**Kick-off: richly inlaid guitar for concert players and collectors**

Players of the old seven-course repertoire ask us for a new guitar that looks as ornate as the music's period. We will build 12 a year.

**Strings.** It takes the standard set, sold for scales of 600 to 660 mm: the four low courses are pairs (1.4, 1.1, 0.9 and 0.7 mm), the three high ones single (1.0, 0.8 and 0.65 mm). Allow a steady 65 N on every string.

**Playing.** It is held across the lap.
- Width at the nut: 50 to 62 mm.
- Strings, in tune: 2.5 to 4 mm above the twelfth fret.
- Tuning: at most 0.1 N m at the fingers and 2 mm of string a turn. A string must hold its pitch when let go.

**Looks.** Pearl-like inlay on the head, fingerboard, soundhole surround, bridge and body edge. From the front, the head must read as one unbroken picture. A player must still be able to change a string without tools, and anything that opens must bear a hand leaning on it with 30 N.

**Size and mass.** It goes in our padded case, 1150 x 340 x 125 mm inside. Mass at most 2.1 kg.

**Environment.** Indoors, 35 to 65% humidity, with sweaty hands.

**Money.** Materials and bought parts at most 900 euros a guitar; tooling that serves only this model at most 1,000 euros in all.

**Who makes it.** We are an instrument workshop with woodworking machines, a CNC router, steam and hot-pipe bending, a small metal shop, a laser cutter and a spray booth. We buy from tonewood merchants, hardware and string wholesalers, a foundry, platers, a gear cutter, a plastics moulder and sheet-metal firms.

The designer's answer:

**Eleven strings behind one picture**

Four pairs and three singles make eleven strings. At 65 N each they pull 715 N, all day, for years. That load settles the structure, and the unbroken head settles the layout.

I take a scale of 636 mm, near the middle of what the string set allows, and put the twelfth fret at the body's edge. With a 454 mm body and a 253 mm head the guitar is 1028 mm long. The lower bout is 301 mm wide. The body is 100 mm deep at the tail and 80 mm at the neck. The saddle stands 11 mm above the top, so the case's 125 mm would not take a body much deeper than this.

A solid head with upright tuning posts would put eleven posts through the picture. A panel held by screws would need a tool. So the strings wind on cross rollers in two long slots, and a 5 mm cover hinged on the treble edge carries the inlay. A hook on the bass edge pulls it onto two felt pads, which hold it 0.4 mm clear of the head so that wood does not buzz on wood. Near the nut the cover is hollowed by 2.2 mm, which leaves about 1 mm over the thickest string.

Open, the cover must not rest on the tuners. They sit so close to the hinge that a leaning hand would load them many times over. A cotton tape stops it at 100 degrees. A 30 N lean on the edge, 77 mm from the hinge, acts against a tape lever of 29 mm: 30 x 77 / 29 = 80 N. Each tape end is glued on two faces of 10 x 3.5 mm, so the glue sees 80 / 70 = 1.1 MPa.

**Where the 715 N goes**

The neck is one piece of mahogany with head, heel and inner block, so no glue joint lies across the string path between the rollers and the body. A separate neck would save timber but put a fitted joint where the pull is worst. The price is a billet of which most becomes chips. At 12 a year I accept that.

The neck is 56 mm wide at the nut, with courses 8 mm apart. Its weakest section is under the nut, where the fingerboard has ended: a half oval 16 mm deep, with a second moment of about 12,800 mm4. The strings run 13.5 mm above its centroid, so 715 x 13.5 = 9.7 N m, and 9,700 x 9.2 / 12,800 = 7 MPa. Mahogany takes several times that. Stiffness matters more. I expect the nut to lift about 1 mm under load, an estimate still to be tested. I leave out an adjustable rod, so the string height can only be corrected at nut and saddle.

The sides enter slots in the heel and are locked there by tapered wedges. At the other end the bridge is glued to the top. The strings rock it with 715 N x 11 mm = 7.9 N m. On its 88 x 32 mm block that means about 0.25 MPa of shear and 6 x 7,900 / (88 x 32²) = 0.5 MPa of peel at the rear edge. Spruce parts across the grain at about 2.5 MPa in a short test, and at perhaps half that under years of load.

Cross bars alone would lie square to that rocking and hardly resist it. So seven spruce fan braces, 5 x 6.5 mm, run from the waist bar toward the tail, three under the middle of the bridge's block, two under its ends and two under its arms. Bars of 7 x 15 mm cross the top on both sides of the soundhole.

The top is 2.5 mm spruce, in two halves. Back and sides are 2.5 mm rosewood. Walls of 4 mm would add about 0.2 m² x 1.5 mm x 850 kg/m³ = 0.26 kg and break the mass limit. At 2.5 mm the sides also bend hot round the 58 mm waist, a radius of 23 thicknesses. Rosewood bindings close the edges, where the spruce would otherwise take up damp fastest.

**Tuning by 1.5 mm a turn**

The 1.4 mm string on a 6.35 mm roller pulls at a radius of 3.9 mm: 65 x 3.9 = 250 N mm. A plain peg would need all of that at the fingers, 0.25 N m, and would take in 24 mm a turn. A worm and a 16-tooth wheel bring the take-up to 24.3 / 16 = 1.5 mm.

The wheel pushes the worm endways with 250 / 5.6 = 45 N. With grease at a friction of 0.1, thread and thrust washers together need about 0.04 N m, and with the journals I reckon 0.05. Dry, at 0.3, thread and washers alone need about 0.095, so grease is part of the design. The lead angle is 6.6 degrees. Thread and washers hold the string as long as friction stays above about 0.06.

Bought strips usually carry three tuners on 35 mm centres. Two in line would lengthen the head by 25 mm or more. That would still fit the case, but I want the short head, so I make strips of six at 30 mm. One plate shape serves both sides, and the twelfth tuner is a spare. Plates and posts are laser-cut brass, the rollers turned brass, the worms turned steel and the wheels hobbed bronze.

**Inlay from 1 mm sheet**

Natural shell would have to be matched and ground flat piece by piece, and the panels between the frets are up to 33.5 mm long. With 900 euros for all materials I choose pearl acetate, cut by laser from 1 mm sheet; only the two carved wings of the bridge are milled from thicker stock. Outlines repeat where they can: the 85 pieces in the rosette have only four.

In rosette, fingerboard and cover, routed pockets leave 0.4 mm or more round the small pieces. Tinted epoxy fills the gap, which forgives round pocket corners and small errors, and both are scraped level. Each fret's 1.6 mm crown sits on a 2 mm land of wood between panels, not on plastic.

Dies and moulds would use up the tooling money at once. So the outlines of wood, brass and acetate come from router, saw, laser and lathe, and only bending forms and simple jigs are special. Screws, hinges, felt, tape, epoxy and strings are bought or cut from stock.

**From the top downwards**

The top is joined, given its rosette, braced and glued to the neck's block, face down. The sides go on it and into the heel, and the wedges are driven from the open back. Tail block and linings follow, then the barred back. With the box closed I add bindings and border, then the fingerboard with its panels, frets and nut, and then the bridge. The tuner strips are built on the bench and screwed to the head. The cover and its hook come last.

**Against the memo**

- Looks: met. Every place named carries inlay, and no post, slot or screw breaks the face of the cover; hinges and hook sit on its edges.
- Case: met. 1028 x 301 x 111 mm, or 112.4 mm over the thickest string, in 1150 x 340 x 125 mm.
- Mass: 1.9 kg by calculation, against 2.1 kg. Wood can vary by more than that margin, so it is not shown yet: the sum must be redone with weighed wood before release.
- Scale and nut width: met, 636 mm (600 to 660 allowed) and 56 mm (50 to 62).
- Height over the twelfth fret: 2.8 mm as built, about 3.3 mm if the nut lifts 1 mm. To be tested in tune.
- Steady 65 N a string: to be tested. Neck and bridge glue are low by the sums above. I estimate 11 MPa in the fans and top, where spruce crushes at about 38.
- Tuning torque: about 0.05 N m greased, to be tested. Dry it has no margin: the journals would add about 0.03 to the 0.095 and take it past the 0.1 allowed, so the owner must be told to keep it greased.
- String per turn: met, 1.5 mm of the 2 mm allowed with the thickest string, as long as its turns lie in one layer. Two turns need 2.8 mm of roller and have at least 4; a second layer would take in 2.1 mm and miss.
- Holding pitch: to be tested, with the grease we will use.
- String change without tools: met. Hook, cover, buttons and knots are all worked by hand.
- 30 N lean on the open cover: to be tested, at the tape's glued ends and at the hinge screws.
- Humidity and sweat: to be tested. I would watch the 1 mm of spruce left under rosette and border, and the steel worms for rust.
- Money: not costed. Acetate and the lack of dies serve it; the one-piece neck and our own tuners work against it. Materials and bought parts must be priced against 900 euros, and forms and jigs against 1,000, before we release the drawings.

design.py (build123d, millimetres) builds the pieces and their assembly, and ends with product, the parts list, where each made piece names the folder of its shop programs. Its other words: bodies: what moves as one, the first standing still; joins: how the copies of a body hold; joints: a tree, each at 0 in the pose drawn; after: joints that move first; holds_by: the pair that keeps a setting, or hand, or load; stops: copies that meet at the end of a range; couples: gears, screws, belts and cables; cables: drawn only; order: each copy with the way it comes from, and how far; show: about six seconds of the product at work; stands: false if it is held, hung or bolted down; slings: cloth or cord fast to two bodies; yearly: how many are made in a year; spec: the ratings, loads, sizes and flows of such a product; turn: leaves its place by turning. Part 1 of 2:

FILE: design.py
"""Seven-course guitar with shell inlay. Pieces lie face up: x across, y toward the head, z out of the soundboard."""
from functools import cache
from math import acos, asin, atan, copysign, cos, degrees, exp, pi, radians, sin, sqrt, tan

from build123d import *

BASS, TREBLE = -1, 1
BASE = (Align.CENTER, Align.CENTER, Align.MIN)
HUNG = (Align.CENTER, Align.CENTER, Align.MAX)

# Body. The outline runs from tail to neck in tangent arcs (radius, turn) and one straight (length, 0).
RIM = [(320, 6), (320, 6), (106, 76), (170, 41), (21, 0), (58, -67), (180, 22), (80, 96)]
BODY_L, DEPTH, TAPER = 454, 100, 2.5  # deepest at the tail: the back rises toward the neck by this angle
ARCH_R = 3000  # across the back, which is sprung over curved bars
WALL = 2.5  # soundboard, back and sides
BINDING_T, BINDING_H = 1.5, 6
LINING_T, LINING_H = 3, 14  # the back's linings are thin enough to bend hot
LINING_BLOCK, BLOCK_PITCH = (10, 10), 12  # the top's are loose blocks, so long and so wide that they reach past the border's ledge
PURFLING_T, CHANNEL_W, VENEER = 1.5, 6.5, 1.5  # two lines, with the border's shells in mastic between them
CHANNEL_INSET = BINDING_T + PURFLING_T
LEDGE_INSET = CHANNEL_INSET + CHANNEL_W + PURFLING_T
SCOOP_INSET, SCOOP_R, SCOOP_DEPTH = 16, 9.5, 0.8
HOLE_Y, HOLE_R = 299, 41
ROSETTE_R = (43.5, 65)
LINE_R, LINE_W = 68, 1
TOP_BARS, BACK_BARS = (243, 356), (143, 266, 356)
BAR_W, BAR_H, BAR_END, BAR_SCALLOP = 7, 15, 5, 45
FAN_W, FAN_H, FAN_L, FAN_END, FAN_SCALLOP = 5, 6.5, 200, 3, 50  # their upper ends are let into the waist bar
FAN_FOCUS, FAN_ANGLES = 400, (-16, -9, -4.5, 0, 4.5, 9, 16)  # five run under the bridge's block, two under its arms
PATCH, PATCH_X = (24, 104, 2), 56
STRIP_W, STRIP_L = 15, (115.5, 82.5, 49)  # over the back's seam
TAIL_BLOCK_W, TAIL_BLOCK_Y = 64, 20
BLOCK_Y, WEB_X = 409, 8  # the heel runs on into the body; its slots leave a web
WEDGE, WEDGE_W = (4.2, 6.2), 20
FIT = 0.1  # glue line

# Neck and fingerboard
SCALE, COMPENSATION, FRETS = 636, 2.5, 17
NUT_Y = BODY_L + SCALE / 2
NUT_W, JOINT_W = 56, 65.5
NUT_L, NUT_H, NOTCH_Z, NOTCH_PLAY = 6, 7.4, 6.2, 0.1  # each notch is round-bottomed, and so much wider than its string
NECK_DEPTH, HEEL_H, HEEL_DEPTH, HEEL_REACH = (16, 22), 80, 92, 28
BOARD_T, BOARD_END_R, BAND_W = 5, 65, 7.5
PANEL_INSET, BORDER_INSET, BORDER_W = 13.5, 7, 7
DIAGONAL_Y, DIAGONAL_ANGLE = 413.5, 53  # where the floral corner's edge crosses the centre line
CROWN_W, CROWN_H, FRET_BEVEL, FRET_SHORT = 1.6, 0.8, 35, 0.2  # the ends are bevelled, and stop short of the board's edge
TANG_W, TANG_H, BARB_W, BARB_Z = 0.8, 1.9, 0.88, (-0.9, -1.4)  # the barbs are driven into the slot's walls
FRET_SLOT_DEPTH = 2.2
LAND, PANEL_R = 1, 0.4  # wood stands so far to each side of a fret's middle, and carries its crown

# Head: y runs from the nut along its face
HEAD_ANGLE, HEAD_L, HEAD_T, COVER_T = 10, 253, 22, 5
COVER_GAP = 0.4  # shut, the cover lies on felt and clear of the head
COVER_TOP = COVER_GAP + COVER_T
SHOULDER, CORNER = (34.5, 43), (38, 244)
CHEEK, SLOT_W, SLOT_DEPTH, SLOT_Y, SLOT_R, RIB_DROP = 7, 21.5, 18.5, (46, 234), 3.5, 5
RAMP_W, RAMP_Y, RAMP_DEPTH = 53, 0.4, 11
RELIEF_DEPTH, RELIEF_Y, RELIEF_W = 2.2, (20, 66), 54  # under the cover, for the strings
HINGE_Y, HINGE_L, LEAF_T, KNUCKLE_R, KNUCKLE_DROP, HINGE_SCREW_PITCH = (82, 142, 202), 16, 1.2, 1.2, 0.4, 10
HOOK_Y, HOOK_DROP, HOOK_T, HOOK_R, PIN_D = 238, 12, 1.21, 3.2, 1.6
HOOK_NOSE_R, WASHER_T, WAVE_GAP, BUSH_D, HOOK_SCREW_D = 2.5, 0.3, 0.7, 3, 2.2  # the hook turns on a bush that its screw clamps
CAM = ((20, 0.7), (5, -0.2), (0, 0))  # the jaw's flank, (degrees from the pin, rise): lead-in, detent and seat
PAD, PAD_Y, PAD_SQUEEZE = (16, 6, 3), (84, 222), 0.4
STAY_X, STAY_Y, STAY_SLOT = (-4, -20), 225, (1.6, 3.5)  # a tape from the head's rib to the cover holds it open
STAY_W, STAY_T, FOLD_X, FOLD_R = 10, 0.5, 26, 1.2
COVER_SWING, HOOK_SWING = 100, 198

# Tuners: x runs along the plate, z out from the head's side
TUNER_Y, TUNER_PITCH, TUNER_DROP = 61, 30, 11.5
PLATE_W, PLATE_T, PLATE_SCREW_X, PLATE_END = 19, 1.52, -12, 4.5
MODULE, TEETH, SHIFT, PRESSURE, BACKLASH = 0.7, 16, 0.3, 20, 0.1
WORM_PITCH_D, WORM_L, WORM_Z, SHAFT_ENDS = 6.1, 8, 4, (-8, 16)
WORM_D = WORM_PITCH_D + 2 * MODULE
LEAD_ANGLE = asin(MODULE / WORM_PITCH_D)
LEAD = pi * MODULE / cos(LEAD_ANGLE)
WHEEL_R = MODULE * TEETH / cos(LEAD_ANGLE) / 2
CENTRES = WHEEL_R + SHIFT * MODULE + WORM_PITCH_D / 2
WHEEL_W, HUB_D, HUB_L, SQUARE = 4, 7, 1.9, 3.8
ROLLER_D, ROLLER_L, ROLLER_BORE, JOURNAL_D, STRING_HOLE, STRING_HOLE_Z = 6.35, 31.5, 6.8, 5, 2, 18
POST_W, POST_T, POST_BORE, THRUST_D, THRUST_T = 6.5, 3.04, 4, 6, 0.5
FOOT_W, FOOT_H, TENON_W, TENON_X, RIVET_HEAD = 12.5, 1.5, 2, 4.75, 4  # a tenon stands under each ear of the foot
SCREW_HOLE = (2.2, 4.1)  # and its countersink
TAP, TAP_DRILL = (2.5, 6.5), (2.05, 8.5)  # M2.5 in the roller: size, depth
PLAY, END_PLAY = 0.05, 0.1
POST_Y = (WORM_L + POST_T) / 2 + THRUST_T + END_PLAY
BUTTON_W, BUTTON_L, BUTTON_T, STEM_D, STEM_L, BUTTON_AT, BUTTON_BORE = 14, 11, 6, 5.5, 4, 8.5, 3.5
SEAT_D = BUTTON_BORE + 0.05  # knurled for the button, and still slim enough to pass a post
BUTTON_HOLE_L = SHAFT_ENDS[1] - BUTTON_AT + 0.5
BUTTON_TURNS = (70, 105, 110, 10, 0, 165)

# Bridge: y runs from its middle
BRIDGE_Y, BRIDGE_W, BRIDGE_L, BRIDGE_H, ARM_T = 122, 88, 32, 8, 2
TROUGH_W, TROUGH_Y, TROUGH_Z, TIE_HOLE_Z = 76, (-1, 8.5), 3, 5
TIE_HOLES = (1.5, 2)  # for thin and thick strings
SADDLE_W, SADDLE_Z, SADDLE_TOP = 2.5, 5.5, 11
TIE_Y = (TROUGH_Y[0] - BRIDGE_L / 2) / 2  # middle of the tie block
SADDLE_Y = NUT_Y - SCALE - COMPENSATION - BRIDGE_Y
LYRE_Y = 19

# Strings from bass to treble, (course, side of its pair, gauge): four pairs and three singles by the nut's notches, so one tuner is spare
GAUGES = (1.4, 1.1, 0.9, 0.7, 1, 0.8, 0.65)  # four wound, three plain
STRINGS = [(k - 3, side, d) for k, d in enumerate(GAUGES) for side in ((-1, 1) if k < 4 else (0,))]
LANES = (11, 14, 16.5, 20.5, 23, 25.5, 20, 16.5, 14.5, 12.5, 10.5)  # where each leaves its roller, from the head's side, so that none crosses another
NUT_SPACING, BRIDGE_SPACING = (8, 1.3), (10.5, 1.7)  # course to course, half a pair
STRING_PULL = 65  # newtons, the most on one string

SHELL_T, GAP, SCRIBE_W, SCRIBE_DEPTH = 1, 0.4, 0.15, 0.3  # black mastic fills the gap round each shell, and both are scraped level
BORDER_PITCH, BORDER_SHELLS, EYE_D = 12.2, 49, 2.2
PALMETTES = {29: (1, 2, 3), 24: (4, 5, 6), 19: (7, 8, 9), 16: (10, 11, 12), 12: (13, 14, 15, 16)}  # length: fret spaces


def lobes(d, count, bulge):
    return [(d / 2 * sin(2 * pi * k / count), d / 2 * cos(2 * pi * k / count), bulge) for k in range(count)]


def symmetric(*half):
    """A whole outline from its right half, drawn from top to bottom."""
    return [*half[:-1], *[(-a[0], a[1], b[2]) for a, b in zip(half[:0:-1], half[-2::-1])]]


def leaf(length, width):
    return [(0, length / 2, width / 2), (0, -length / 2, width / 2)]


def palmette(length):
    top = [(0, 1, 0.3), (1.3, 0.82, 0.4), (2.4, 0.66, 0.4), (2.9, 0.46, 0), (0.4, 0.1, 0), (0.9, 0.06, 0), (3, 0.28, 0)]
    half = [(x, y * length / 2, bulge) for x, y, bulge in top]
    return symmetric(*half, *[(a[0], -a[1], b[2]) for a, b in zip(half[::-1], [*half[-2::-1], half[0]])])


# The seams of the vase's bowl: (foot, head, bulge)
BOWL = [((0, 4.4), (0, 24), 0), ((1.4, 4.1), (8.4, 23.8), -2.4), ((2.8, 3), (16.9, 22.8), -3), ((3.7, 1.5), (25, 20.5), -4), ((3.7, -0.5), (32, 17.5), -6)]
# Outlines run clockwise: (x, y, bulge of the arc to the next point)
OUTLINES = {
    "long leaf": leaf(23, 5), "leaf": leaf(16, 4.4), "small leaf": leaf(11, 3.4), "tiny leaf": leaf(6.5, 2.4),
    "bead": leaf(5.2, 5.2), "boss": leaf(7.6, 7.6),
    "rose": lobes(18.5, 7, 2.3), "blossom": lobes(12, 7, 1.7), "floret": lobes(7.4, 5, 1.8),
    "tulip": symmetric((0, 6, 0.4), (2, 3.8, 0.3), (5.5, 5.5, -0.4), (4.2, -1.5, 1.3), (0, -6, 0)),
    "vine leaf": symmetric((0, 6.5, 0), (1.8, 3.6, 0), (3.4, 4, 0), (3.6, 1.2, 0), (5, 1, 0), (4.2, -1.6, 0), (5, -2.6, 1), (0, -5.5, 0)),
    "rose petal": [(-9, 5.5, 2.8), (3, 9, 2), (8, -1.5, 1.8), (3, -10, 0.5), (-4.6, -9, -2.4)],
    "basket": symmetric((0, 5, 0.6), (5, 5, 0.6), (10, 5.5, 0.6), (13, 4, -0.8), (9.5, -4, 0.3), (0, -5, 0)),
    "plinth": symmetric((0, 3.6, 0), (18.5, 3.6, 0.8), (22.5, 0, 0), (0, 0, 0)),
    "vase foot": symmetric((0, 29.7, 0), (2.2, 29.7, -3.8), (17.5, 0.5, 0.4), (10, 1.3, 1.1), (3.8, 1.6, 0.4), (0, 0, 0)),
    **{f"gadroon {k + 1}": [(*a[0], a[2]), (*a[1], 3.5), (*b[1], -b[2]), (*b[0], 0)] for k, (a, b) in enumerate(zip(BOWL, BOWL[1:]))},
    "inner flute": [(0, 39.5, 0), (2, 39.5, -2.6), (10.7, 4, 3.4), (3.4, 2.5, 0.8), (0, 12, 0)],
    "outer flute": [(2, 39.5, 0), (3.9, 39.5, -6.5), (22.1, 6, 2.6), (22.6, 0, 1.6), (10.7, 4, 2.6)],
    "collar": symmetric((0, 6.7, 0), (9.5, 6.7, 0.3), (6.5, 3.7, 0.6), (4.3, 0, 0), (0, 0, 0)),
    "vase handle": [(-9.5, 21, 4.8), (4, 21.5, 2.2), (3.2, -5, 0), (1.3, 3.5, 0.8), (-1.4, 4, 0), (-1, 7.8, 1.2), (-5.7, 11.5, -2.2), (1.6, 15, -1), (1.4, 21, -3.4), (-7.6, 21.4, 3.6), (-7.8, 17, 0.9)],
    "vase scroll": [(-7.5, 16, -2.6), (0, 5.5, -0.6), (3.2, 8.5, 1.2), (2, 1.5, 2), (8.6, -7.5, 3.2), (2, -9, 1.4), (5.6, -6, -1.2), (1.5, -1, 4.2)],
    "spandrel": [(0, 7.5, -1.5), (6, -1.2, 0), (3.2, -3, -2.6), (-3.2, -3, 0), (-6, -1.2, -1.5)],
    "side spandrel": [(-2.4, 3.2, -0.5), (3.8, -1, -0.5), (2.2, -3.8, 0), (-1.4, -3.8, -0.8), (-3.6, 0, -0.3)],
    "lyre": symmetric((0, 66, 0), (1.6, 64.6, 0), (3.6, 65.4, 0), (4.6, 63.4, 0), (6.8, 63.6, 0), (7, 61.2, 0), (9.2, 60.6, 0), (8.6, 58.4, 0), (10.4, 57, 0),
                      (9.4, 55, 3), (11, 50.6, -1.2), (7.8, 47.5, -1), (11.5, 38.5, 2.6), (12, 24.5, 1.8), (0, 20, 0)),
    "lyre strings": symmetric((0, 48.6, 0), (4.2, 48.6, 0), (4.2, 30, 0.4), (0, 28.6, 0)),
    "lyre cap": symmetric((0, 58.5, 0.5), (3, 52, 0), (0, 52, 0)),
    "lyre foot": symmetric((0, 14.2, 0), (1.8, 14.2, -0.6), (4, 7, 0.4), (10.5, 7.6, 2.8), (11, 1.2, 0.6), (0, 0, 0)),
    "lozenge": symmetric((0, 7.3, 0), (18.3, 0, 0), (0, -7.3, 0)),
    "gore": symmetric((0, 7.1, 0), (17.8, 0, 0), (0, 0, 0)),
    "cheek": [(-3, 18.5, 0), (3, 18.5, 0), (3, -7.5, 0), (-20.5, -7.5, 0), (-2.5, 0, 0), (-20.5, 7.5, 0), (-3, 7.5, 0)],
    "trough lining": [(-37, 4, 0), (37, 4, 0), (37, -4, 0), (-37, -4, 0)],
    "apron": [(x * BRIDGE_W / 2, y * (BRIDGE_H + SHELL_T) / 2, 0) for x, y in ((-1, 1), (1, 1), (1, -1), (-1, -1))],
    "border shell": [(-7.4, 2.3, 0), (2.8, 2.3, 0.4), (7.4, -2.3, 0), (-2.8, -2.3, 0.4)],
    **{f"palmette {n}": palmette(n) for n in PALMETTES},
}
LYRE_WINDOW = symmetric((0, 49, 0), (4.6, 49, -0.6), (6, 37, 1.8), (4.4, 29.2, 0.5), (0, 28.2, 0))
# Engraved lines: (from, to, bulge), repeated on the left
SCRIBED = {
    "rose": [((0.5, 6), (6, 1), 1.6), ((6, -0.5), (0.5, -6), 1.8), ((0.5, 2.5), (0.5, -2.5), 2.2)],
    "blossom": [((0.5, 3.2), (0.5, -3.2), 2.9)],
    "lyre strings": [((1.4, 29.6), (1.4, 48), 0)],
    "lyre": [((0.7, 60), (1.5, 64), 0), ((2.4, 59), (4.3, 62.8), 0), ((3.5, 57.6), (6.5, 60.7), 0), ((4.1, 56), (8, 58.1), 0)],
    "vase foot": [((0.7, 24), (3.6, 2.4), -0.6), ((1.7, 22), (9.8, 2), -1.8)],
    "vine leaf": [((0, 4.5), (0, -4.5), 0), ((0.4, -0.6), (2.6, 2.2), 0), ((0.4, -3.2), (3.4, -0.6), 0)],
}
PEARL, GREY, ABALONE, GOLD, PINK, GREEN = "#ecebe6", "#b4b4b6", "#8f9468", "#dcc28a", "#d6ae9a", "#1c8a55"
# Shell pieces that are another outline in a tint of their own; the rest are white pearl
TINTS = {"Abalone leaf": ("small leaf", "#c2c09c"), "Abalone sprig": ("tiny leaf", "#c2c09c"), "Gold floret": ("floret", GOLD), "Abalone floret": ("floret", "#a8a27e"),
         "Pink rose": ("rose", "#dcc0a4"), "Blossom": ("blossom", "#d8cba6"), "Vine leaf": ("vine leaf", ABALONE), "Basket": ("basket", "#bcbc9c"),
         "Gadroon 2": ("gadroon 2", "#cfd0cc"), "Gadroon 4": ("gadroon 4", "#d4d4d4"), "Inner flute": ("inner flute", "#d4d4d4"),
         "Green bead": ("bead", "#6f9a7c"), "Boss": ("boss", "#5f8a68"), "Spandrel": ("spandrel", GREEN), "Side spandrel": ("side spandrel", GREEN),
         "Lyre strings": ("lyre strings", "#8c8c8c"), "Lyre cap": ("lyre cap", PINK), "Bud": ("small leaf", "#b5644a"), "Border shell": ("border shell", "#d5dcc8"),
         "Trough lining": ("trough lining", "#b9b5a6")}


def both(*spots):
    """Spots (x, y, turn) on the treble side, and their mirror images."""
    return [(s * x, y, s * turn) for x, y, turn in spots for s in (TREBLE, BASS)]


COVER_INLAY = {
    "Plinth": [(0, 1.6, 0)], "Vase foot": [(0, 5.7, 0)], "Boss": [(0, 39.7, 0)], **{f"Gadroon {k + 1}": both((0.2 + 0.4 * k, 39.7, 0)) for k in range(4)},
    "Inner flute": both((0.2, 72, 0)), "Outer flute": both((0.6, 72, 0)), "Collar": [(0, 111.8, 0)],
    "Bead": [(0, 69, 0), *both((9.6, 69, 0), (19.3, 68.4, 0), (28.4, 65.6, 0))], "Spandrel": [(0, 72.6, 0)], "Side spandrel": both((14.1, 71.8, 0)),
    "Vase handle": both((20.5, 97, 0)), "Vase scroll": both((24.3, 81, 0)), "Green bead": both((13.2, 99, 0)), "Rose": [(0, 129.7, 0)],
    "Rose petal": both((16, 134, 0)), "Blossom": [(-1, 149.5, 0), (-28, 162, -5), (27.5, 156.5, 0)],
    "Vine leaf": both((15.5, 151.5, -45), (29.5, 143, -50), (29.5, 123.5, -150)),
    "Tulip": [(4, 222.5, -10), (3.5, 195.5, -15), (-22, 196, 75), (18.5, 191, -55), (-16.5, 181, 65), (20, 174.5, -75)],
    "Long leaf": [(-6, 190.5, 35), (-17, 172, 85), (22.5, 167, -90), (7, 168.5, -35), (6, 212.5, -40), (-3.5, 175, 20)],
    "Leaf": [(6.5, 186, -30), (-12, 216, 75), (-3, 218, 20), (18.5, 213.5, -90), (13.5, 206.5, -95), (26, 205.5, -130), (-17.5, 208, 125), (-5, 203, 0),
             (10, 161.5, -70), (-16.5, 163, 140), (21.5, 183.5, -85)], "Small leaf": [(-6, 163.5, 60), (-14, 189.5, 85), (11.5, 180.5, -90)],
    "Tiny leaf": [(-10.5, 160, 130), (-23.5, 187.5, 25), (-28.5, 180, 145), (-27, 184.5, 90), (28.5, 181, -30), (30, 177, -90), (-8, 234.5, 75),
                  (-11.5, 230.5, 115), (-4.5, 230.5, 125), (-0.5, 235, 75), (4.5, 234.5, 20), (8.5, 235.5, -35), (13, 234.5, -90), (13.5, 229.5, -150), *both((9.5, 108, 10))],
}
ROSETTE_INLAY = {
    "Basket": [(0, -57.5, 0)], "Small leaf": both((6.5, 48, 125), (14.5, 49, -175), (12, 60, 80)),
    "Tiny leaf": both((8, 56, 80), (45.5, 16.5, 115), (46.5, -19, 95)),
    "Abalone leaf": both((45, 36.5, -45), (38, 27, 40), (59.5, 12, 0), (50.5, 2.5, -65), (56.5, -23.5, -40), (38, -37.5, 95), (47.5, -36.5, -10), (31, -50, -10),
                     (16, -52.5, -15), (56, -17, -75)),
    "Abalone sprig": both((57.5, 22, 0), (46, 6.5, 0), (59.5, 3.5, -55), (43, 29, 10), (11, -46.5, 110), (19.5, -45.5, 0), (59.5, -10.5, 0), (4, -48.5, -70),
                      (44.5, 21, -60), (31, -36.5, -45), (18.5, 46, 20), (51, 32.5, -85), (17.5, 54.5, 30)), "Floret": both((24.5, 52.5, 0), (50.5, 26, 0)),
    "Gold floret": both((51.5, 12.5, 0), (50.5, -11.5, 0), (38.5, -44, 0), (39.5, -30.5, 5), (26.5, 41.5, 5)),
    "Abalone floret": both((35, 47, 0), (35, 37, 0), (55, -3, 0), (26, -43.5, 0), (22.5, -54, 0), (48, -26, 0)),
}
BOARD_INLAY = {
    "Pink rose": [(-18, 408, 0)], "Rose": [(-21, 385, 20)], "Bud": [(-28, 439, 5)], "Abalone leaf": [(-27.5, 426, 0)],
    "Vine leaf": [(-19.5, 424, 10), (4, 392, -25), (0, 380.5, 170), (13, 379, -160)],
    "Tiny leaf": [(-9, 386, 0), (-5, 396.5, -60), (-5.5, 390, -80), (-30.5, 416.5, -15), (-30.5, 400, 15), (26.5, 383, 0)],
}
BRIDGE_FLOWERS = {
    "Pink rose": both((91.5, 3, 0)), "Blossom": both((100.5, -12.5, 0)), "Vine leaf": both((88, 19.5, 5), (78.5, 12.5, 45), (80.5, -10, 130)),
    "Abalone sprig": both((89.5, -12.5, 20)),
}
BRIDGE_FACING = {"Lozenge": both((19, TIE_Y, 0)), "Gore": [(0, -BRIDGE_L / 2, 0), (0, TROUGH_Y[0], 180)], "Cheek": both((41, TIE_Y, 0))}
LYRE_INLAY = {"Lyre": [(0, 0, 0)], "Lyre strings": [(0, 0, 0)], "Lyre cap": [(0, 0, 0)], "Green bead": [(0, 17, 0)], "Lyre foot": [(0, -0.2, 0)]}

UPRIGHT = Location(Plane.XZ)
HEAD = Pos(0, NUT_Y + NUT_L, BOARD_T) * Rot(-HEAD_ANGLE, 0, 0)
HEAD_TAPER = atan((CORNER[0] - SHOULDER[0]) / (CORNER[1] - SHOULDER[1]))
BACK = Pos(0, 0, -DEPTH) * Rot(TAPER, 0, 0)  # y runs along the crown of the back
FANS = [Pos((FAN_FOCUS - TOP_BARS[0]) * tan(radians(a)), TOP_BARS[0]) * Rot(0, 0, a - 90) for a in FAN_ANGLES]  # x runs from the waist bar to the tail


def point(frame, *at):
    return list((frame * Pos(*at)).position)


def way(frame, *direction):
    return list((frame * Pos(*direction)).position - frame.position)


def fret_y(n):
    return NUT_Y - SCALE * (1 - 2 ** (-n / 12))


def half_width(y):
    return (JOINT_W + (NUT_W - JOINT_W) * (y - BODY_L) / (NUT_Y - BODY_L)) / 2


def diagonal_x(y):
    return (DIAGONAL_Y - y) / tan(radians(DIAGONAL_ANGLE))


def back_z(x, y, inset):
    """The height of the arch that lies so far inside the back's outer face."""
    return y * tan(radians(TAPER)) + (ARCH_R - sqrt((ARCH_R - inset) ** 2 - x * x)) / cos(radians(TAPER)) - DEPTH


def string_xs(spacing):
    return [course * spacing[0] + side * spacing[1] for course, side, _ in STRINGS]

def head_side(side, y, drop):
    """A frame on the side of the head, so far below its face: x along the side, z outward."""
    x = SHOULDER[0] + (y - SHOULDER[1]) * tan(HEAD_TAPER)
    return Location(Plane((side * x, y, -drop), (side * sin(HEAD_TAPER), cos(HEAD_TAPER), 0), (side * cos(HEAD_TAPER), -sin(HEAD_TAPER), 0)))


TUNERS = [(side, k, head_side(side, TUNER_Y, TUNER_DROP) * Pos(k * TUNER_PITCH, 0)) for side in (BASS, TREBLE) for k in range(6)]
PLATES = [head_side(side, TUNER_Y, TUNER_DROP) for side in (BASS, TREBLE)]
ROLLER_HOLES = [Pos(k * TUNER_PITCH, 0) for k in range(6)]
TENON_HOLES = [at * Pos(CENTRES + k * TENON_X, s * POST_Y) for at in ROLLER_HOLES for s in (-1, 1) for k in (-1, 1)]
PLATE_SCREWS = [Pos(PLATE_SCREW_X + k * TUNER_PITCH, 0) for k in range(7)]
HINGES = [head_side(TREBLE, y, 0) for y in HINGE_Y]
KNUCKLE = Pos(0, -KNUCKLE_DROP, KNUCKLE_R) * Rot(0, 90, 0)
HEAD_SCREWS = [Pos(s * HINGE_SCREW_PITCH / 2, 0, -CHEEK / 2) * Rot(-90, 0, 0) for s in (-1, 1)]
COVER_SCREWS = [Pos(s * HINGE_SCREW_PITCH / 2, COVER_GAP + COVER_T / 2, LEAF_T) for s in (-1, 1)]
HOOK, CATCH = head_side(BASS, HOOK_Y, HOOK_DROP), head_side(BASS, HOOK_Y, -COVER_GAP - COVER_T / 2)
PADS = [head_side(BASS, y, PAD_SQUEEZE - PAD[2] / 2) * Pos(0, 0, -CHEEK / 2) * Rot(90, 0, 0) for y in PAD_Y]
PAD_DEPTH = PAD[2] - PAD_SQUEEZE - COVER_GAP


# ---- Outlines
def arc(a, b, bulge):
    with BuildLine() as line:
        SagittaArc(a, b, bulge) if bulge else Line(a, b)
    return line.edge()


def face_of(outline):
    """The face inside a clockwise outline."""
    return Face(Wire([arc(b[:2], a[:2], -a[2]) for a, b in zip(outline, [*outline[1:], outline[0]])][::-1]))


def grown(face, amount):
    return Face(face.outer_wire().offset_2d(amount))


def rim(inset, to_x=WEB_X):
    """The treble half of the body's outline, so far inside the edge, edge by edge from the tail."""
    edges = []
    with BuildLine():
        at, way = Vector(0, inset), Vector(1, 0)
        for size, turn in RIM:
            edges.append(JernArc(at, way, size - copysign(1, turn) * inset, turn) if turn else Line(at, at + way * size))
            at, way = edges[-1] @ 1, edges[-1] % 1
        edges.append(Line(at, (to_x, at.Y)))
    return [e.edge() for e in edges]


def band(inset, width, part=slice(None), to_x=WEB_X):
    outer, inner = rim(inset, to_x)[part], rim(inset + width, to_x)[part]
    return Face(Wire([*outer, *inner, Edge.make_line(outer[0] @ 0, inner[0] @ 0), Edge.make_line(outer[-1] @ 1, inner[-1] @ 1)]))


def half_plate(inset=BINDING_T):
    edges = rim(inset, 0)
    return Face(Wire([*edges, Edge.make_line(edges[-1] @ 1, edges[0] @ 0)]))


@cache
def behind(inset):
    """All that lies behind the arch so far inside the back's outer face."""
    x = BODY_L / 2
    rise = ARCH_R - sqrt((ARCH_R - inset) ** 2 - x * x)
    with BuildPart() as room:
        extrude(BACK * (Plane.XZ * face_of([(-x, rise, inset - rise), (x, rise, 0), (x, -DEPTH, 0), (-x, -DEPTH, 0)])), 2 * BODY_L, both=True)
    return room.part


def crossing(inset, y):
    """Where the outline, so far inside the edge, reaches y: a frame with x along it and y inward, and the length up to there."""
    path = Wire(rim(inset))
    t = path.param_at_point(path.intersect(Plane.XZ.offset(-y)).vertices()[0])
    return Location(Plane(path @ t, path % t, (0, 0, 1))), t * path.length


def handed(part, side):
    return part if side == TREBLE else part.mirror(Plane.YZ)


def head_outline():
    return face_of(symmetric((0, HEAD_L, 2.2), (*CORNER, 0), (*SHOULDER, -1.2), (NUT_W / 2, 0, 0), (NUT_W / 2, -NUT_L - 2, 0), (0, -NUT_L - 2, 0)))


# ---- Shell
def shape_of(name):
    return TINTS[name][0] if name in TINTS else name.lower()


def turned_over(name, x):
    """A shell that has a hand lies on its other face on the bass side."""
    points = {(round(px, 3), round(py, 3)) for px, py, _ in OUTLINES[shape_of(name)]}
    return x < 0 and points != {(-px, py) for px, py in points}


def lay(name, x, y, turn):
    return Pos(x, y) * Rot(0, 0, turn) * Rot(0, 180 * turned_over(name, x), 0)


@cache
def bed(shape, gap=GAP):
    """The recess that takes a shell."""
    if shape.startswith("palmette"):
        with BuildSketch() as slot:
            SlotOverall(int(shape[-2:]) + 2 * gap, BORDER_W, rotation=90)
        return slot.face()
    return grown(face_of(OUTLINES[shape]), gap)


def beds(inlay, gap=GAP):
    faces = [lay(name, *spot) * bed(shape_of(name), gap) for name, spots in inlay.items() for spot in spots]
    return [f if f.normal_at().Z > 0 else -f for f in faces]


def scribed(shape):
    lines = SCRIBED.get(shape, [])
    return [arc(*line) for line in lines] + [arc(*line).mirror(Plane.YZ) for line in lines if line[0][0]]


@cache
def make_shell(shape):
    with BuildPart() as shell:
        with BuildSketch():
            add(face_of(OUTLINES[shape]))
            if shape == "border shell":
                Circle(EYE_D / 2, mode=Mode.SUBTRACT)  # the green ground shows through
            if shape == "lyre":
                add([face_of(LYRE_WINDOW), bed("lyre cap")], mode=Mode.SUBTRACT)
        extrude(amount=SHELL_T / 2, both=True)
        if shape in SCRIBED:
            with BuildSketch(Plane.XY.offset(SHELL_T / 2)):
                trace(scribed(shape), SCRIBE_W)
            extrude(amount=-SCRIBE_DEPTH, mode=Mode.SUBTRACT)
    return shell.part


for length, spaces in PALMETTES.items():
    BOARD_INLAY[f"Palmette {length}"] = [(s * (half_width(y) - BORDER_INSET), y, 0) for n in spaces for y in [(fret_y(n - 1) + fret_y(n)) / 2]
                                         for s in (TREBLE, BASS) if n <= 12 or s == TREBLE]


def border_inlay():
    path = Wire(rim(CHANNEL_INSET + CHANNEL_W / 2))
    spots = [(path @ t, path % t) for t in ((k + 0.65) * BORDER_PITCH / path.length for k in range(BORDER_SHELLS))]
    return {"Border shell": both(*[(at.X, at.Y, Vector(1, 0).get_signed_angle(way, Vector(0, 0, 1))) for at, way in spots])}


def shell_faces(inlay):
    faces = [lay(name, *spot) * face_of(OUTLINES[shape_of(name)]) for name, spots in inlay.items() for spot in spots]
    return [f if f.normal_at().Z > 0 else -f for f in faces]


def make_mastic(inlay):
    """What the shells leave open of their beds."""
    with BuildPart() as mastic:
        with BuildSketch():
            add(beds(inlay))
            add(shell_faces(inlay), mode=Mode.SUBTRACT)
        extrude(amount=-SHELL_T)
    return mastic.part


def make_border_mastic(side):
    with BuildPart() as mastic:
        extrude(band(CHANNEL_INSET, CHANNEL_W), VENEER, dir=(0, 0, -1))
        add([Pos(0, 0, -SHELL_T / 2) * lay("Border shell", *spot) * make_shell("border shell") for spot in border_inlay()["Border shell"][::2]], mode=Mode.SUBTRACT)
    return handed(mastic.part, side)


# ---- Body
def make_soundboard(side):
    with BuildPart() as top:
        extrude(half_plate(), WALL, dir=(0, 0, -1))
        extrude(band(0, LEDGE_INSET, to_x=0), VENEER, dir=(0, 0, -1), mode=Mode.SUBTRACT)
        with BuildSketch(Plane.YZ):
            with Locations((SCOOP_INSET, SCOOP_R - SCOOP_DEPTH)):
                Circle(SCOOP_R)
        sweep(path=Wire(rim(SCOOP_INSET, 0)), mode=Mode.SUBTRACT)
        with Locations((0, HOLE_Y)):
            Cylinder(LINE_R + LINE_W / 2 + FIT, VENEER, align=HUNG, mode=Mode.SUBTRACT)
        with BuildSketch():
            with Locations((0, HOLE_Y)):
                Circle(LINE_R - LINE_W / 2 - FIT)
                Circle(ROSETTE_R[1] + FIT, mode=Mode.SUBTRACT)
            add(half_plate(), mode=Mode.INTERSECT)
        extrude(amount=-VENEER)
        with Locations((0, HOLE_Y)):
            Hole(HOLE_R)
    return handed(top.part, side)


def make_back(side):
    with BuildPart() as back:
        extrude(half_plate(BINDING_T + FIT), DEPTH + 1, dir=(0, 0, -1))
        add(behind(WALL), mode=Mode.INTERSECT)
        add(behind(0), mode=Mode.SUBTRACT)
    return handed(back.part, side)


def make_side(side):
    """It stands between soundboard and back, and both edges are rebated for the bindings."""
    with BuildPart() as rebate:
        extrude(band(-1, BINDING_T + 1), DEPTH, dir=(0, 0, -1))
        add(behind(BINDING_H), mode=Mode.INTERSECT)
        extrude(band(-1, BINDING_T + 1), BINDING_H, dir=(0, 0, -1))
    with BuildPart() as rib:
        extrude(Pos(0, 0, -WALL) * band(0, WALL), DEPTH, dir=(0, 0, -1))
        add(behind(WALL), mode=Mode.SUBTRACT)
        add(rebate.part, mode=Mode.SUBTRACT)
    return handed(rib.part, side)


def make_line(inset, thickness, height):
    """A binding or purfling of the top, bent on its edge to the outline."""
    with BuildPart() as line:
        extrude(band(inset, thickness), height / 2, both=True)
    return line.part


def make_back_binding(side):
    with BuildPart() as binding:
        extrude(band(0, BINDING_T), DEPTH + 1, dir=(0, 0, -1))
        add(behind(BINDING_H), mode=Mode.INTERSECT)
        add(behind(0), mode=Mode.SUBTRACT)
    return handed(binding.part, side)


def bar_notches():
    """Frame, length along the lining and width of the notch for each back bar; a bar that comes in aslant needs a wider one."""
    spots = [crossing(WALL + LINING_T / 2, point(BACK, 0, y, WALL + BAR_END / 2)[1]) for y in BACK_BARS]
    return [(at, run, (BAR_W + LINING_T * abs(along[0])) / along[1] + 3 * FIT) for at, run in spots for along in [way(at, 1, 0, 0)]]


def make_back_lining(side):
    with BuildPart() as notches:
        for at, _, width in bar_notches():
            with Locations(at):
                Box(width, 3 * LINING_T, DEPTH, align=HUNG)
        add(behind(WALL + BAR_END), mode=Mode.INTERSECT)
    with BuildPart() as lining:
        extrude(band(WALL, LINING_T, slice(1, -1)), DEPTH, dir=(0, 0, -1))
        add(behind(WALL + LINING_H), mode=Mode.INTERSECT)
        add(behind(WALL), mode=Mode.SUBTRACT)
        add(notches.part, mode=Mode.SUBTRACT)
    return handed(lining.part, side)


BLOCK_SECTION = [(0, 0, 0), (LINING_BLOCK[1], 0, 0), (LINING_BLOCK[1], -3, 0), (2, -LINING_H, 0), (0, -LINING_H, 0)]


def make_lining_block():
    return make_wire(BLOCK_SECTION, -LINING_BLOCK[0] / 2, LINING_BLOCK[0] / 2)


def lining_blocks():
    """Each block's frame and side, and the bar that it holds down, if it stands on the end of one."""
    path, half, spots = Wire(rim(WALL)), LINING_BLOCK[0] / 2, []
    bars = [path.param_at_point(path.closest_points(crossing(WALL + half, y)[0].position)[0]) * path.length for y in TOP_BARS]
    ends = [TAIL_BLOCK_W / 2 - half + 1, *bars, path.length + WEB_X - JOINT_W / 2 + half - 2]
    runs = [(run, y) for run, y in zip(bars, TOP_BARS)]
    for a, b in zip(ends, ends[1:]):
        first, last = a + BLOCK_PITCH + 1, b - BLOCK_PITCH - 1
        steps = int((last - first) / BLOCK_PITCH)
        runs += [(first + k * (last - first) / steps, None) for k in range(steps + 1)]
    for run, bar in runs:
        a, middle, b = (path @ ((run + k * half) / path.length) for k in (-1, 0, 1))
        at = max(middle, (a + b) / 2, key=Vector(a.Y - b.Y, b.X - a.X).dot)  # against a hollow wall it bears on its edges
        spots += [(Location(Plane((s * at.X, at.Y, -BAR_END * bool(bar)), (b.X - a.X, s * (b.Y - a.Y), 0), (0, 0, 1))), s, bar) for s in (BASS, TREBLE)]
    return spots


def make_brace(length, width, height, end, scallop, arched=False):
    """Along x, glued on y = 0, with scalloped ends. An arched one has the back's curve on its glue edge."""
    x = length / 2
    rise = lambda x: arched * (back_z(x, 0, WALL) - back_z(0, 0, WALL))
    with BuildPart() as brace:
        extrude(face_of(symmetric((0, height, 0), (x - scallop, height, (end + rise(x) - height) / 5), (x - 3 * end, end + rise(x - 3 * end), 0), (x, end + rise(x), 0),
                                  (x, rise(x), rise(x) / 4), (0, 0, 0))), width / 2, both=True)
    return brace.part


def make_bar(y, arched=False):
    """It reaches to the sides."""
    middle = point(BACK, 0, y, WALL + BAR_END)[1] if arched else y
    reach = min(crossing(WALL + FIT, middle + s * BAR_W / 2)[0].position.X for s in (-1, 1))
    return make_brace(round(2 * reach, 1), BAR_W, BAR_H, BAR_END, BAR_SCALLOP, arched)


def make_waist_bar():
    with BuildPart() as bar:
        add(make_bar(TOP_BARS[0]))
        with Locations(*[Rot(90, 0, 0) * Pos(0, -TOP_BARS[0]) * at for at in FANS]):
            Box(3 * BAR_W, FAN_W + 2 * FIT, 2 * FAN_END, mode=Mode.SUBTRACT)
    return bar.part


def make_fan_brace():
    return make_brace(FAN_L, FAN_W, FAN_H, FAN_END, FAN_SCALLOP)


def make_strip(width, length, thickness):
    with BuildPart() as strip:
        Box(width, length, thickness)
    return strip.part


def make_tail_block():
    with BuildPart() as block:
        with BuildSketch():
            Rectangle(TAIL_BLOCK_W, 2 * TAIL_BLOCK_Y)
            with Locations((0, RIM[0][0])):
                Circle(RIM[0][0] - WALL - FIT / 2, mode=Mode.INTERSECT)
        extrude(amount=-DEPTH)
        split(bisect_by=Plane(Pos(0, 0, WALL) * BACK).offset(WALL + 2 * FIT))
    return block.part


def wedge_outline(side_room):
    return face_of([(side_room, 0, 0), (side_room, -HEEL_H - 1, 0), (-WEDGE[1], -HEEL_H - 1, 0), (-WEDGE[0], 0, 0)])


def make_wedge():
    with BuildPart() as wedge:
        with BuildSketch():
            add(wedge_outline(0))
            with Locations((0, -HEEL_H / 2)):
                Rectangle(WEDGE_W, HEEL_H - 2 * WALL, mode=Mode.INTERSECT)
        extrude(amount=WEDGE_W / 2, both=True)
    return wedge.part


def make_ring(inner, outer):
    with BuildPart() as ring:
        Cylinder(outer, VENEER, align=HUNG)
        Hole(inner)
    return ring.part


def make_rosette():
    with BuildPart() as rosette:
        add(make_ring(*ROSETTE_R))
        extrude(beds(ROSETTE_INLAY), -SHELL_T, mode=Mode.SUBTRACT)
    return rosette.part


# ---- Neck
@cache
def neck_form():
    """The carved back: ovals that draw out into the pointed heel, and flare behind the head."""
    turns = [radians(a) for a in range(0, 360, 15)]
    with BuildPart() as form:
        for y in range(BLOCK_Y - 5, int(NUT_Y) + 50, 10):
            along, flare = max(y - BODY_L, 0), max(y - NUT_Y, 0) ** 2
            shaft = NECK_DEPTH[1] + (NECK_DEPTH[0] - NECK_DEPTH[1]) * along / (NUT_Y - BODY_L)
            heel = (HEEL_DEPTH - NECK_DEPTH[1]) * exp(-(along / HEEL_REACH) ** 2)
            wide, deep = half_width(y) + 0.5 + flare / 50, shaft + flare / 60
            oval = [(wide * sin(t), y, deep * cos(t) - heel * min(cos(t), 0) ** 2) for t in turns]
            add(Face(Wire([Edge.make_spline(oval, periodic=True, parameters=list(range(len(oval) + 1)))])))
        loft()
    return form.part


def neck_plan(y):
    return face_of(symmetric((0, NUT_Y, 0), (NUT_W / 2, NUT_Y, 0), (half_width(y), y, 0), (0, y, 0)))


def slot_outlines():
    x = [SHOULDER[0] + (y - SHOULDER[1]) * tan(HEAD_TAPER) - CHEEK for y in SLOT_Y]
    with BuildSketch() as slots:
        Polygon((x[0] - SLOT_W, SLOT_Y[0]), (x[0], SLOT_Y[0]), (x[1], SLOT_Y[1]), (x[1] - SLOT_W, SLOT_Y[1]), align=None)
        fillet(slots.vertices(), SLOT_R)
        mirror(about=Plane.YZ)
    with BuildSketch() as well:
        Polygon((-x[0], SLOT_Y[0]), (x[0], SLOT_Y[0]), (x[1], SLOT_Y[1]), (-x[1], SLOT_Y[1]), align=None)
        fillet(well.vertices(), SLOT_R)
    return slots.sketch, well.sketch


def stay_slot(x):
    with BuildSketch() as slot:
        with Locations((x, STAY_Y)):
            SlotCenterToCenter(STAY_W, STAY_SLOT[0], rotation=90)
    return slot.face()


def head_holes():
    """Mouth, diameter and depth of each hole that is drilled in the head."""
    return [*[(at, ROLLER_BORE, ROLLER_L + 0.5) for _, _, at in TUNERS], *[(at * screw, 1.4, CHEEK + 1) for at in PLATES for screw in PLATE_SCREWS],
            *[(at * screw, 1.1, 8.5) for at in HINGES for screw in HEAD_SCREWS], (HOOK, 1.6, 9)]


def head_blank():
    slots, well = slot_outlines()
    with BuildPart() as head:
        extrude(head_outline(), -HEAD_T)
        extrude(slots, SLOT_DEPTH, dir=(0, 0, -1), mode=Mode.SUBTRACT)
        extrude(well, RIB_DROP, dir=(0, 0, -1), mode=Mode.SUBTRACT)
        with BuildSketch(Plane.YZ):
            Polygon((RAMP_Y, 0), (SLOT_Y[0], -RAMP_DEPTH), (SLOT_Y[0] + 2 * SLOT_R, -RAMP_DEPTH), (SLOT_Y[0] + 2 * SLOT_R, 0), align=None)
        extrude(amount=RAMP_W / 2, both=True, mode=Mode.SUBTRACT)
        with Locations(*HINGES):
            Box(HINGE_L + 4 * FIT, 2 * LEAF_T, 3 * CHEEK, mode=Mode.SUBTRACT)
        extrude(stay_slot(STAY_X[0]), -RIB_DROP - STAY_SLOT[1], mode=Mode.SUBTRACT)
        for at, d, depth in head_holes():
            with Locations(at):
                Hole(d / 2, depth)
    return head.part


@cache
def make_neck():
    with BuildPart() as waste:
        with Locations((0, BLOCK_Y - 1)):
            Box(3 * JOINT_W, NUT_Y + 41 - BLOCK_Y, 2 * DEPTH, align=(Align.CENTER, Align.MIN, Align.MAX))
        add(neck_form(), mode=Mode.SUBTRACT)
    with BuildPart() as neck:
        add(HEAD * head_blank())
        split(bisect_by=Plane.XZ.offset(-NUT_Y), keep=Keep.BOTTOM)
        with Locations((0, NUT_Y)):
            Box(JOINT_W, 2 * NUT_L, 2 * BOARD_T, align=BASE, mode=Mode.SUBTRACT)  # the nut's seat
        extrude(neck_plan(BLOCK_Y), -DEPTH)
        add(waste.part, mode=Mode.SUBTRACT)
        add(behind(0), mode=Mode.SUBTRACT)  # the heel's cap is flush with the back
        add(behind(WALL).split(Plane.XZ.offset(BINDING_T - BODY_L)), mode=Mode.SUBTRACT)
        with Locations((0, BODY_L - BINDING_T)):  # ledge for the soundboard
            Box(2 * JOINT_W, SCALE / 4, 2 * WALL, align=(Align.CENTER, Align.MAX, Align.CENTER), mode=Mode.SUBTRACT)
        for side in (BASS, TREBLE):
            extrude(Plane.YZ.offset(side * WEB_X) * Pos(BODY_L - WALL, 0) * wedge_outline(WALL), JOINT_W, dir=(side, 0, 0), mode=Mode.SUBTRACT)
    return neck.part


def board_outline():
    with BuildSketch() as outline:
        add(neck_plan(HOLE_Y))
        with Locations((0, HOLE_Y)):
            Circle(BOARD_END_R, mode=Mode.SUBTRACT)
    return outline.face()


def panel_field():
    """All the panels between the frets as one face; the floral corner cuts it off on the slant."""
    ys = [DIAGONAL_Y - s * (half_width(DIAGONAL_Y) - PANEL_INSET) * tan(radians(DIAGONAL_ANGLE)) for s in (TREBLE, BASS)]
    x = NUT_W / 2 - PANEL_INSET
    return face_of([(-x, NUT_Y, 0), (x, NUT_Y, 0), *[(diagonal_x(y), y, 0) for y in ys]])


def fret_span(n):
    y = fret_y(n)
    return (-half_width(y) if n <= 12 else min(diagonal_x(y) - 4, half_width(y) - 12)), half_width(y)


def fret_slots():
    with BuildSketch() as slots:
        for n in range(1, FRETS + 1):
            a, b = fret_span(n)
            with Locations(((a + b) / 2, fret_y(n))):
                SlotCenterToCenter(b - a, TANG_W)
    return slots.sketch

def panel_outline(n):
    top, bottom = fret_y(n - 1) - LAND - FIT, fret_y(n) + LAND + FIT
    with BuildSketch() as outline:
        add(panel_field())
        with Locations((0, (top + bottom) / 2)):
            Rectangle(JOINT_W, top - bottom, mode=Mode.INTERSECT)
        fillet(outline.vertices(), PANEL_R)
    return outline.face()


def panel_beds():
    return [grown(panel_outline(n), FIT) for n in range(1, FRETS)]


def make_fingerboard():
    with BuildPart() as board:
        extrude(board_outline(), -BOARD_T)
        with Locations((0, HOLE_Y)):
            Cylinder(BOARD_END_R + BAND_W + FIT, SHELL_T, align=HUNG, mode=Mode.SUBTRACT)
        extrude([*panel_beds(), *beds(BOARD_INLAY)], SHELL_T, dir=(0, 0, -1), mode=Mode.SUBTRACT)
        extrude(fret_slots(), -FRET_SLOT_DEPTH, mode=Mode.SUBTRACT)
    return board.part


def make_panel(n):
    with BuildPart() as panel:
        extrude(Pos(0, -fret_y(n)) * panel_outline(n), SHELL_T, dir=(0, 0, -1))
    return panel.part


def make_end_band():
    with BuildPart() as end:
        with BuildSketch():
            Circle(BOARD_END_R + BAND_W)
            add(board_outline().translate((0, -HOLE_Y)), mode=Mode.INTERSECT)
        extrude(amount=-SHELL_T)
    return end.part


FRET_SECTION = symmetric((0, CROWN_H, CROWN_H * (1 - cos(pi / 4))), (CROWN_W / 2, 0, 0), (TANG_W / 2, 0, 0), (TANG_W / 2, BARB_Z[0], 0), (BARB_W / 2, BARB_Z[0], 0), (BARB_W / 2, BARB_Z[1], 0),
                         (TANG_W / 2 - FIT, -TANG_H, 0), (0, -TANG_H, 0))
SADDLE_SECTION = [(-SADDLE_W / 2, -SADDLE_W / 2, SADDLE_W / 2), (SADDLE_W / 2, -SADDLE_W / 2, 0), (SADDLE_W / 2, SADDLE_Z - SADDLE_TOP, 0), (-SADDLE_W / 2, SADDLE_Z - SADDLE_TOP, 0)]


def make_wire(section, start, end):
    with BuildPart() as wire:
        extrude(Plane.YZ.offset(start) * face_of(section), end - start, dir=(1, 0, 0))
    return wire.part


def fret_ends(n):
    a, b = fret_span(n)
    return round(a + FRET_SHORT, 1), round(b - FRET_SHORT, 1)


def make_fret(n):
    with BuildPart() as fret:
        add(make_wire(FRET_SECTION, *fret_ends(n)))
        for x, s in zip(fret_ends(n), (1, -1)):
            split(bisect_by=Plane(Location((x, 0, 0), (0, 90 * s + FRET_BEVEL * s, 0))))
    return fret.part


def make_saddle():
    return make_wire(SADDLE_SECTION, -BRIDGE_W / 2, BRIDGE_W / 2)


def notches():
    """Each notch's width, and a frame on the axis of its round floor, with y falling toward the head."""
    return [(d + NOTCH_PLAY, Location((x, 0, NOTCH_Z), (-HEAD_ANGLE, 0, 0)) * Pos(0, 0, (d + NOTCH_PLAY) / 2)) for x, (_, _, d) in zip(string_xs(NUT_SPACING), STRINGS)]


def make_nut():
    with BuildPart() as nut:
        Box(NUT_W, NUT_L, NUT_H, align=(Align.CENTER, Align.MIN, Align.MIN))
        for width, at in notches():
            with BuildSketch(Plane(at * Rot(90, 0, 0))):
                with Locations((0, NUT_H / 2)):
                    SlotCenterToCenter(NUT_H, width, rotation=90)
            extrude(amount=2 * NUT_L, both=True, mode=Mode.SUBTRACT)
    return nut.part


# ---- Bridge and lyre
POSY = [(74, 7, 1), (73, 18.2, 1.6), (83, 18.2, 1.6), (87.4, 27.2, 3), (94, 14.4, 4.4), (102, -2.5, 0), (103, -5.2, 10.2), (94, -16.7, 0.4), (84.5, -15.2, 0.8), (74.6, -15, 1), (74, -5, 0)]
WING = [(0, 13.5, -1.6), (12, 4.5, -1.3), (30.5, 5, 0), (30.5, -5, -1.3), (12, -4.5, -1.6), (0, -13.5, 0)]


def bridge_foot():
    with BuildSketch() as foot:
        with Locations((BRIDGE_W / 2, 0)):
            add(face_of(WING))
        add(face_of(POSY))
        mirror(about=Plane.YZ)
        Rectangle(BRIDGE_W, BRIDGE_L)
    return foot.face()


def trough():
    with BuildSketch() as outline:
        with Locations((0, sum(TROUGH_Y) / 2)):
            RectangleRounded(TROUGH_W, TROUGH_Y[1] - TROUGH_Y[0], 1.5)
    return outline.face()


def tie_holes():
    return [(Location((x, -BRIDGE_L / 2, TIE_HOLE_Z), (90, 0, 0)), TIE_HOLES[d > 1], BRIDGE_L / 2 + 2) for x, (_, _, d) in zip(string_xs(BRIDGE_SPACING), STRINGS)]


def make_bridge():
    with BuildPart() as bridge:
        extrude(bridge_foot(), ARM_T, dir=(0, 0, 1))
        Box(BRIDGE_W, BRIDGE_L, BRIDGE_H, align=BASE)
        extrude(Pos(0, 0, TROUGH_Z) * trough(), BRIDGE_H, mode=Mode.SUBTRACT)
        with Locations((0, SADDLE_Y, SADDLE_Z)):
            Box(BRIDGE_W, SADDLE_W + FIT, BRIDGE_H, align=BASE, mode=Mode.SUBTRACT)
        for at, d, depth in tie_holes():
            with Locations(at):
                Hole(d / 2, depth)
    return bridge.part


WING_SIDE = [(0, BRIDGE_H + SHELL_T - ARM_T, -0.9), (13, 1.5, 0), (25, 1.5, -0.2), (30.5, 2.5, 0), (30.5, 0, 0), (0, 0, 0)]


def make_wing():
    with BuildPart() as wing:
        extrude(face_of(WING), BRIDGE_H + SHELL_T, dir=(0, 0, 1))
        extrude(Plane.XZ * face_of(WING_SIDE), BRIDGE_L, both=True, mode=Mode.INTERSECT)
    return wing.part


def make_lyre_ground():
    with BuildPart() as ground:
        with BuildSketch():
            add(beds(LYRE_INLAY, 2 * GAP))
        extrude(amount=SHELL_T)
    return ground.part


# ---- Cover
def cover_holes():
    return [*[(at * screw, 1.1, 8.5) for at in HINGES for screw in COVER_SCREWS], (CATCH, 1.3, 9)]


def relief_outline():
    with BuildSketch() as relief:
        Rectangle(2 * JOINT_W, 2 * RELIEF_Y[0])
        RectangleRounded(RELIEF_W, 2 * RELIEF_Y[1], SLOT_R)
    return relief.sketch


def pad_recesses():
    """Open to the bass edge."""
    with BuildSketch() as recesses:
        with Locations(*[Pos(at.position.X, at.position.Y) * Rot(0, 0, degrees(HEAD_TAPER)) * Pos(-CHEEK / 2, 0) for at in PADS]):
            RectangleRounded(2 * CHEEK, PAD[0] + 4, 2)
    return recesses.sketch


def make_cover():
    with BuildPart() as cover:
        extrude(Pos(0, 0, COVER_GAP) * head_outline(), COVER_T)
        split(bisect_by=Plane.XZ.offset(-GAP), keep=Keep.BOTTOM)
        for outline, depth in ((relief_outline(), RELIEF_DEPTH), (pad_recesses(), PAD_DEPTH), (stay_slot(STAY_X[1]), STAY_SLOT[1])):
            extrude(outline, COVER_GAP + depth, mode=Mode.SUBTRACT)
        extrude([Pos(0, 0, COVER_TOP) * f for f in beds(COVER_INLAY)], -SHELL_T, mode=Mode.SUBTRACT)
        for at, d, depth in cover_holes():
            with Locations(at):
                Hole(d / 2, depth)
    return cover.part


def make_stay():
    """It lies folded between rib and cover; each end is folded in three, and glued in its slot."""
    middle, depth = (COVER_GAP - RIB_DROP) / 2, (COVER_GAP + RIB_DROP) / 2 + STAY_SLOT[1]
    with BuildPart() as stay:
        with BuildSketch(Plane.XZ):
            with Locations((FOLD_X, middle)):
                Circle(FOLD_R + STAY_T / 2)
                Circle(FOLD_R - STAY_T / 2, mode=Mode.SUBTRACT)
            split(bisect_by=Plane.YZ.offset(FOLD_X))
            for x, s, end in zip(STAY_X, (-1, 1), (Align.MIN, Align.MAX)):
                with Locations((x, middle + s * FOLD_R)):
                    Rectangle(FOLD_X - x, STAY_T, align=(Align.MIN, Align.CENTER))
                with Locations((x, middle + s * depth)):
                    Rectangle(3 * STAY_T, depth - FOLD_R + STAY_T / 2, align=(Align.CENTER, end))
        extrude(amount=STAY_W / 2, both=True)
    return stay.part


def make_hinge_leaf(moving):
    with BuildPart() as half:
        if moving:
            with Locations((0, PLAY)):
                Box(HINGE_L, COVER_TOP - PLAY, LEAF_T, align=(Align.CENTER, Align.MIN, Align.MIN))
        else:
            with Locations((0, 0, KNUCKLE_R)):
                Box(HINGE_L, LEAF_T, CHEEK + KNUCKLE_R, align=(Align.CENTER, Align.MAX, Align.MAX))
        with Locations(KNUCKLE):
            Cylinder(KNUCKLE_R, HINGE_L)
            with Locations(*[(0, 0, k * HINGE_L / 3) for k in ((-1, 1) if moving else (0,))]):
                Cylinder(KNUCKLE_R + PLAY, HINGE_L / 3 + END_PLAY, mode=Mode.SUBTRACT)
            Cylinder(0.5 + moving * PLAY / 2, HINGE_L, mode=Mode.SUBTRACT if moving else Mode.ADD)
        with Locations(*(COVER_SCREWS if moving else HEAD_SCREWS)):
            CounterSinkHole(0.85, 1.6, LEAF_T, 90)
    return half.part


def make_hook():
    """Its jaw is a cam: it draws the cover down on the felt, and the pin drops in behind the detent."""
    reach = HOOK_DROP + COVER_GAP + COVER_T / 2
    swung = lambda turn, r: (-r * sin(radians(turn)), -r * cos(radians(turn)))
    back = [(-1, 0, 0), (HOOK_NOSE_R, 0, 0), (HOOK_NOSE_R, -reach, 0.7), (0, -reach - HOOK_NOSE_R, 0.3), (*swung(CAM[0][0], reach + HOOK_NOSE_R), 0.4)]
    with BuildPart() as hook:
        with BuildSketch():
            Circle(HOOK_R)
            add(face_of([*back, *[(*swung(turn, reach + PIN_D / 2 + rise), 0) for turn, rise in CAM]]))
            with Locations((0, FIT - reach)):
                Circle(PIN_D / 2 + FIT, mode=Mode.SUBTRACT)
            Circle(BUSH_D / 2, mode=Mode.SUBTRACT)
        extrude(amount=HOOK_T)
    return hook.part


# ---- Tuners
def rivet():
    """A post's slot in the plate, countersunk from behind."""
    with BuildPart() as hole:
        Box(TENON_W + FIT, POST_T + FIT, PLATE_T, align=BASE)
        Cone(RIVET_HEAD / 2, TENON_W / 2, (RIVET_HEAD - TENON_W) / 2, align=BASE)
    return hole.part


def make_plate():
    with BuildPart() as plate:
        with BuildSketch():
            with Locations((PLATE_SCREW_X + 3 * TUNER_PITCH, 0)):
                RectangleRounded(6 * TUNER_PITCH + 2 * PLATE_END, PLATE_W, PLATE_END)
        extrude(amount=PLATE_T)
        with Locations(*ROLLER_HOLES):
            Hole(JOURNAL_D / 2)
        add([at * rivet() for at in TENON_HOLES], mode=Mode.SUBTRACT)
        with Locations(*[screw * Pos(0, 0, PLATE_T) for screw in PLATE_SCREWS]):
            CounterSinkHole(SCREW_HOLE[0] / 2, SCREW_HOLE[1] / 2, PLATE_T, 90)
    return plate.part
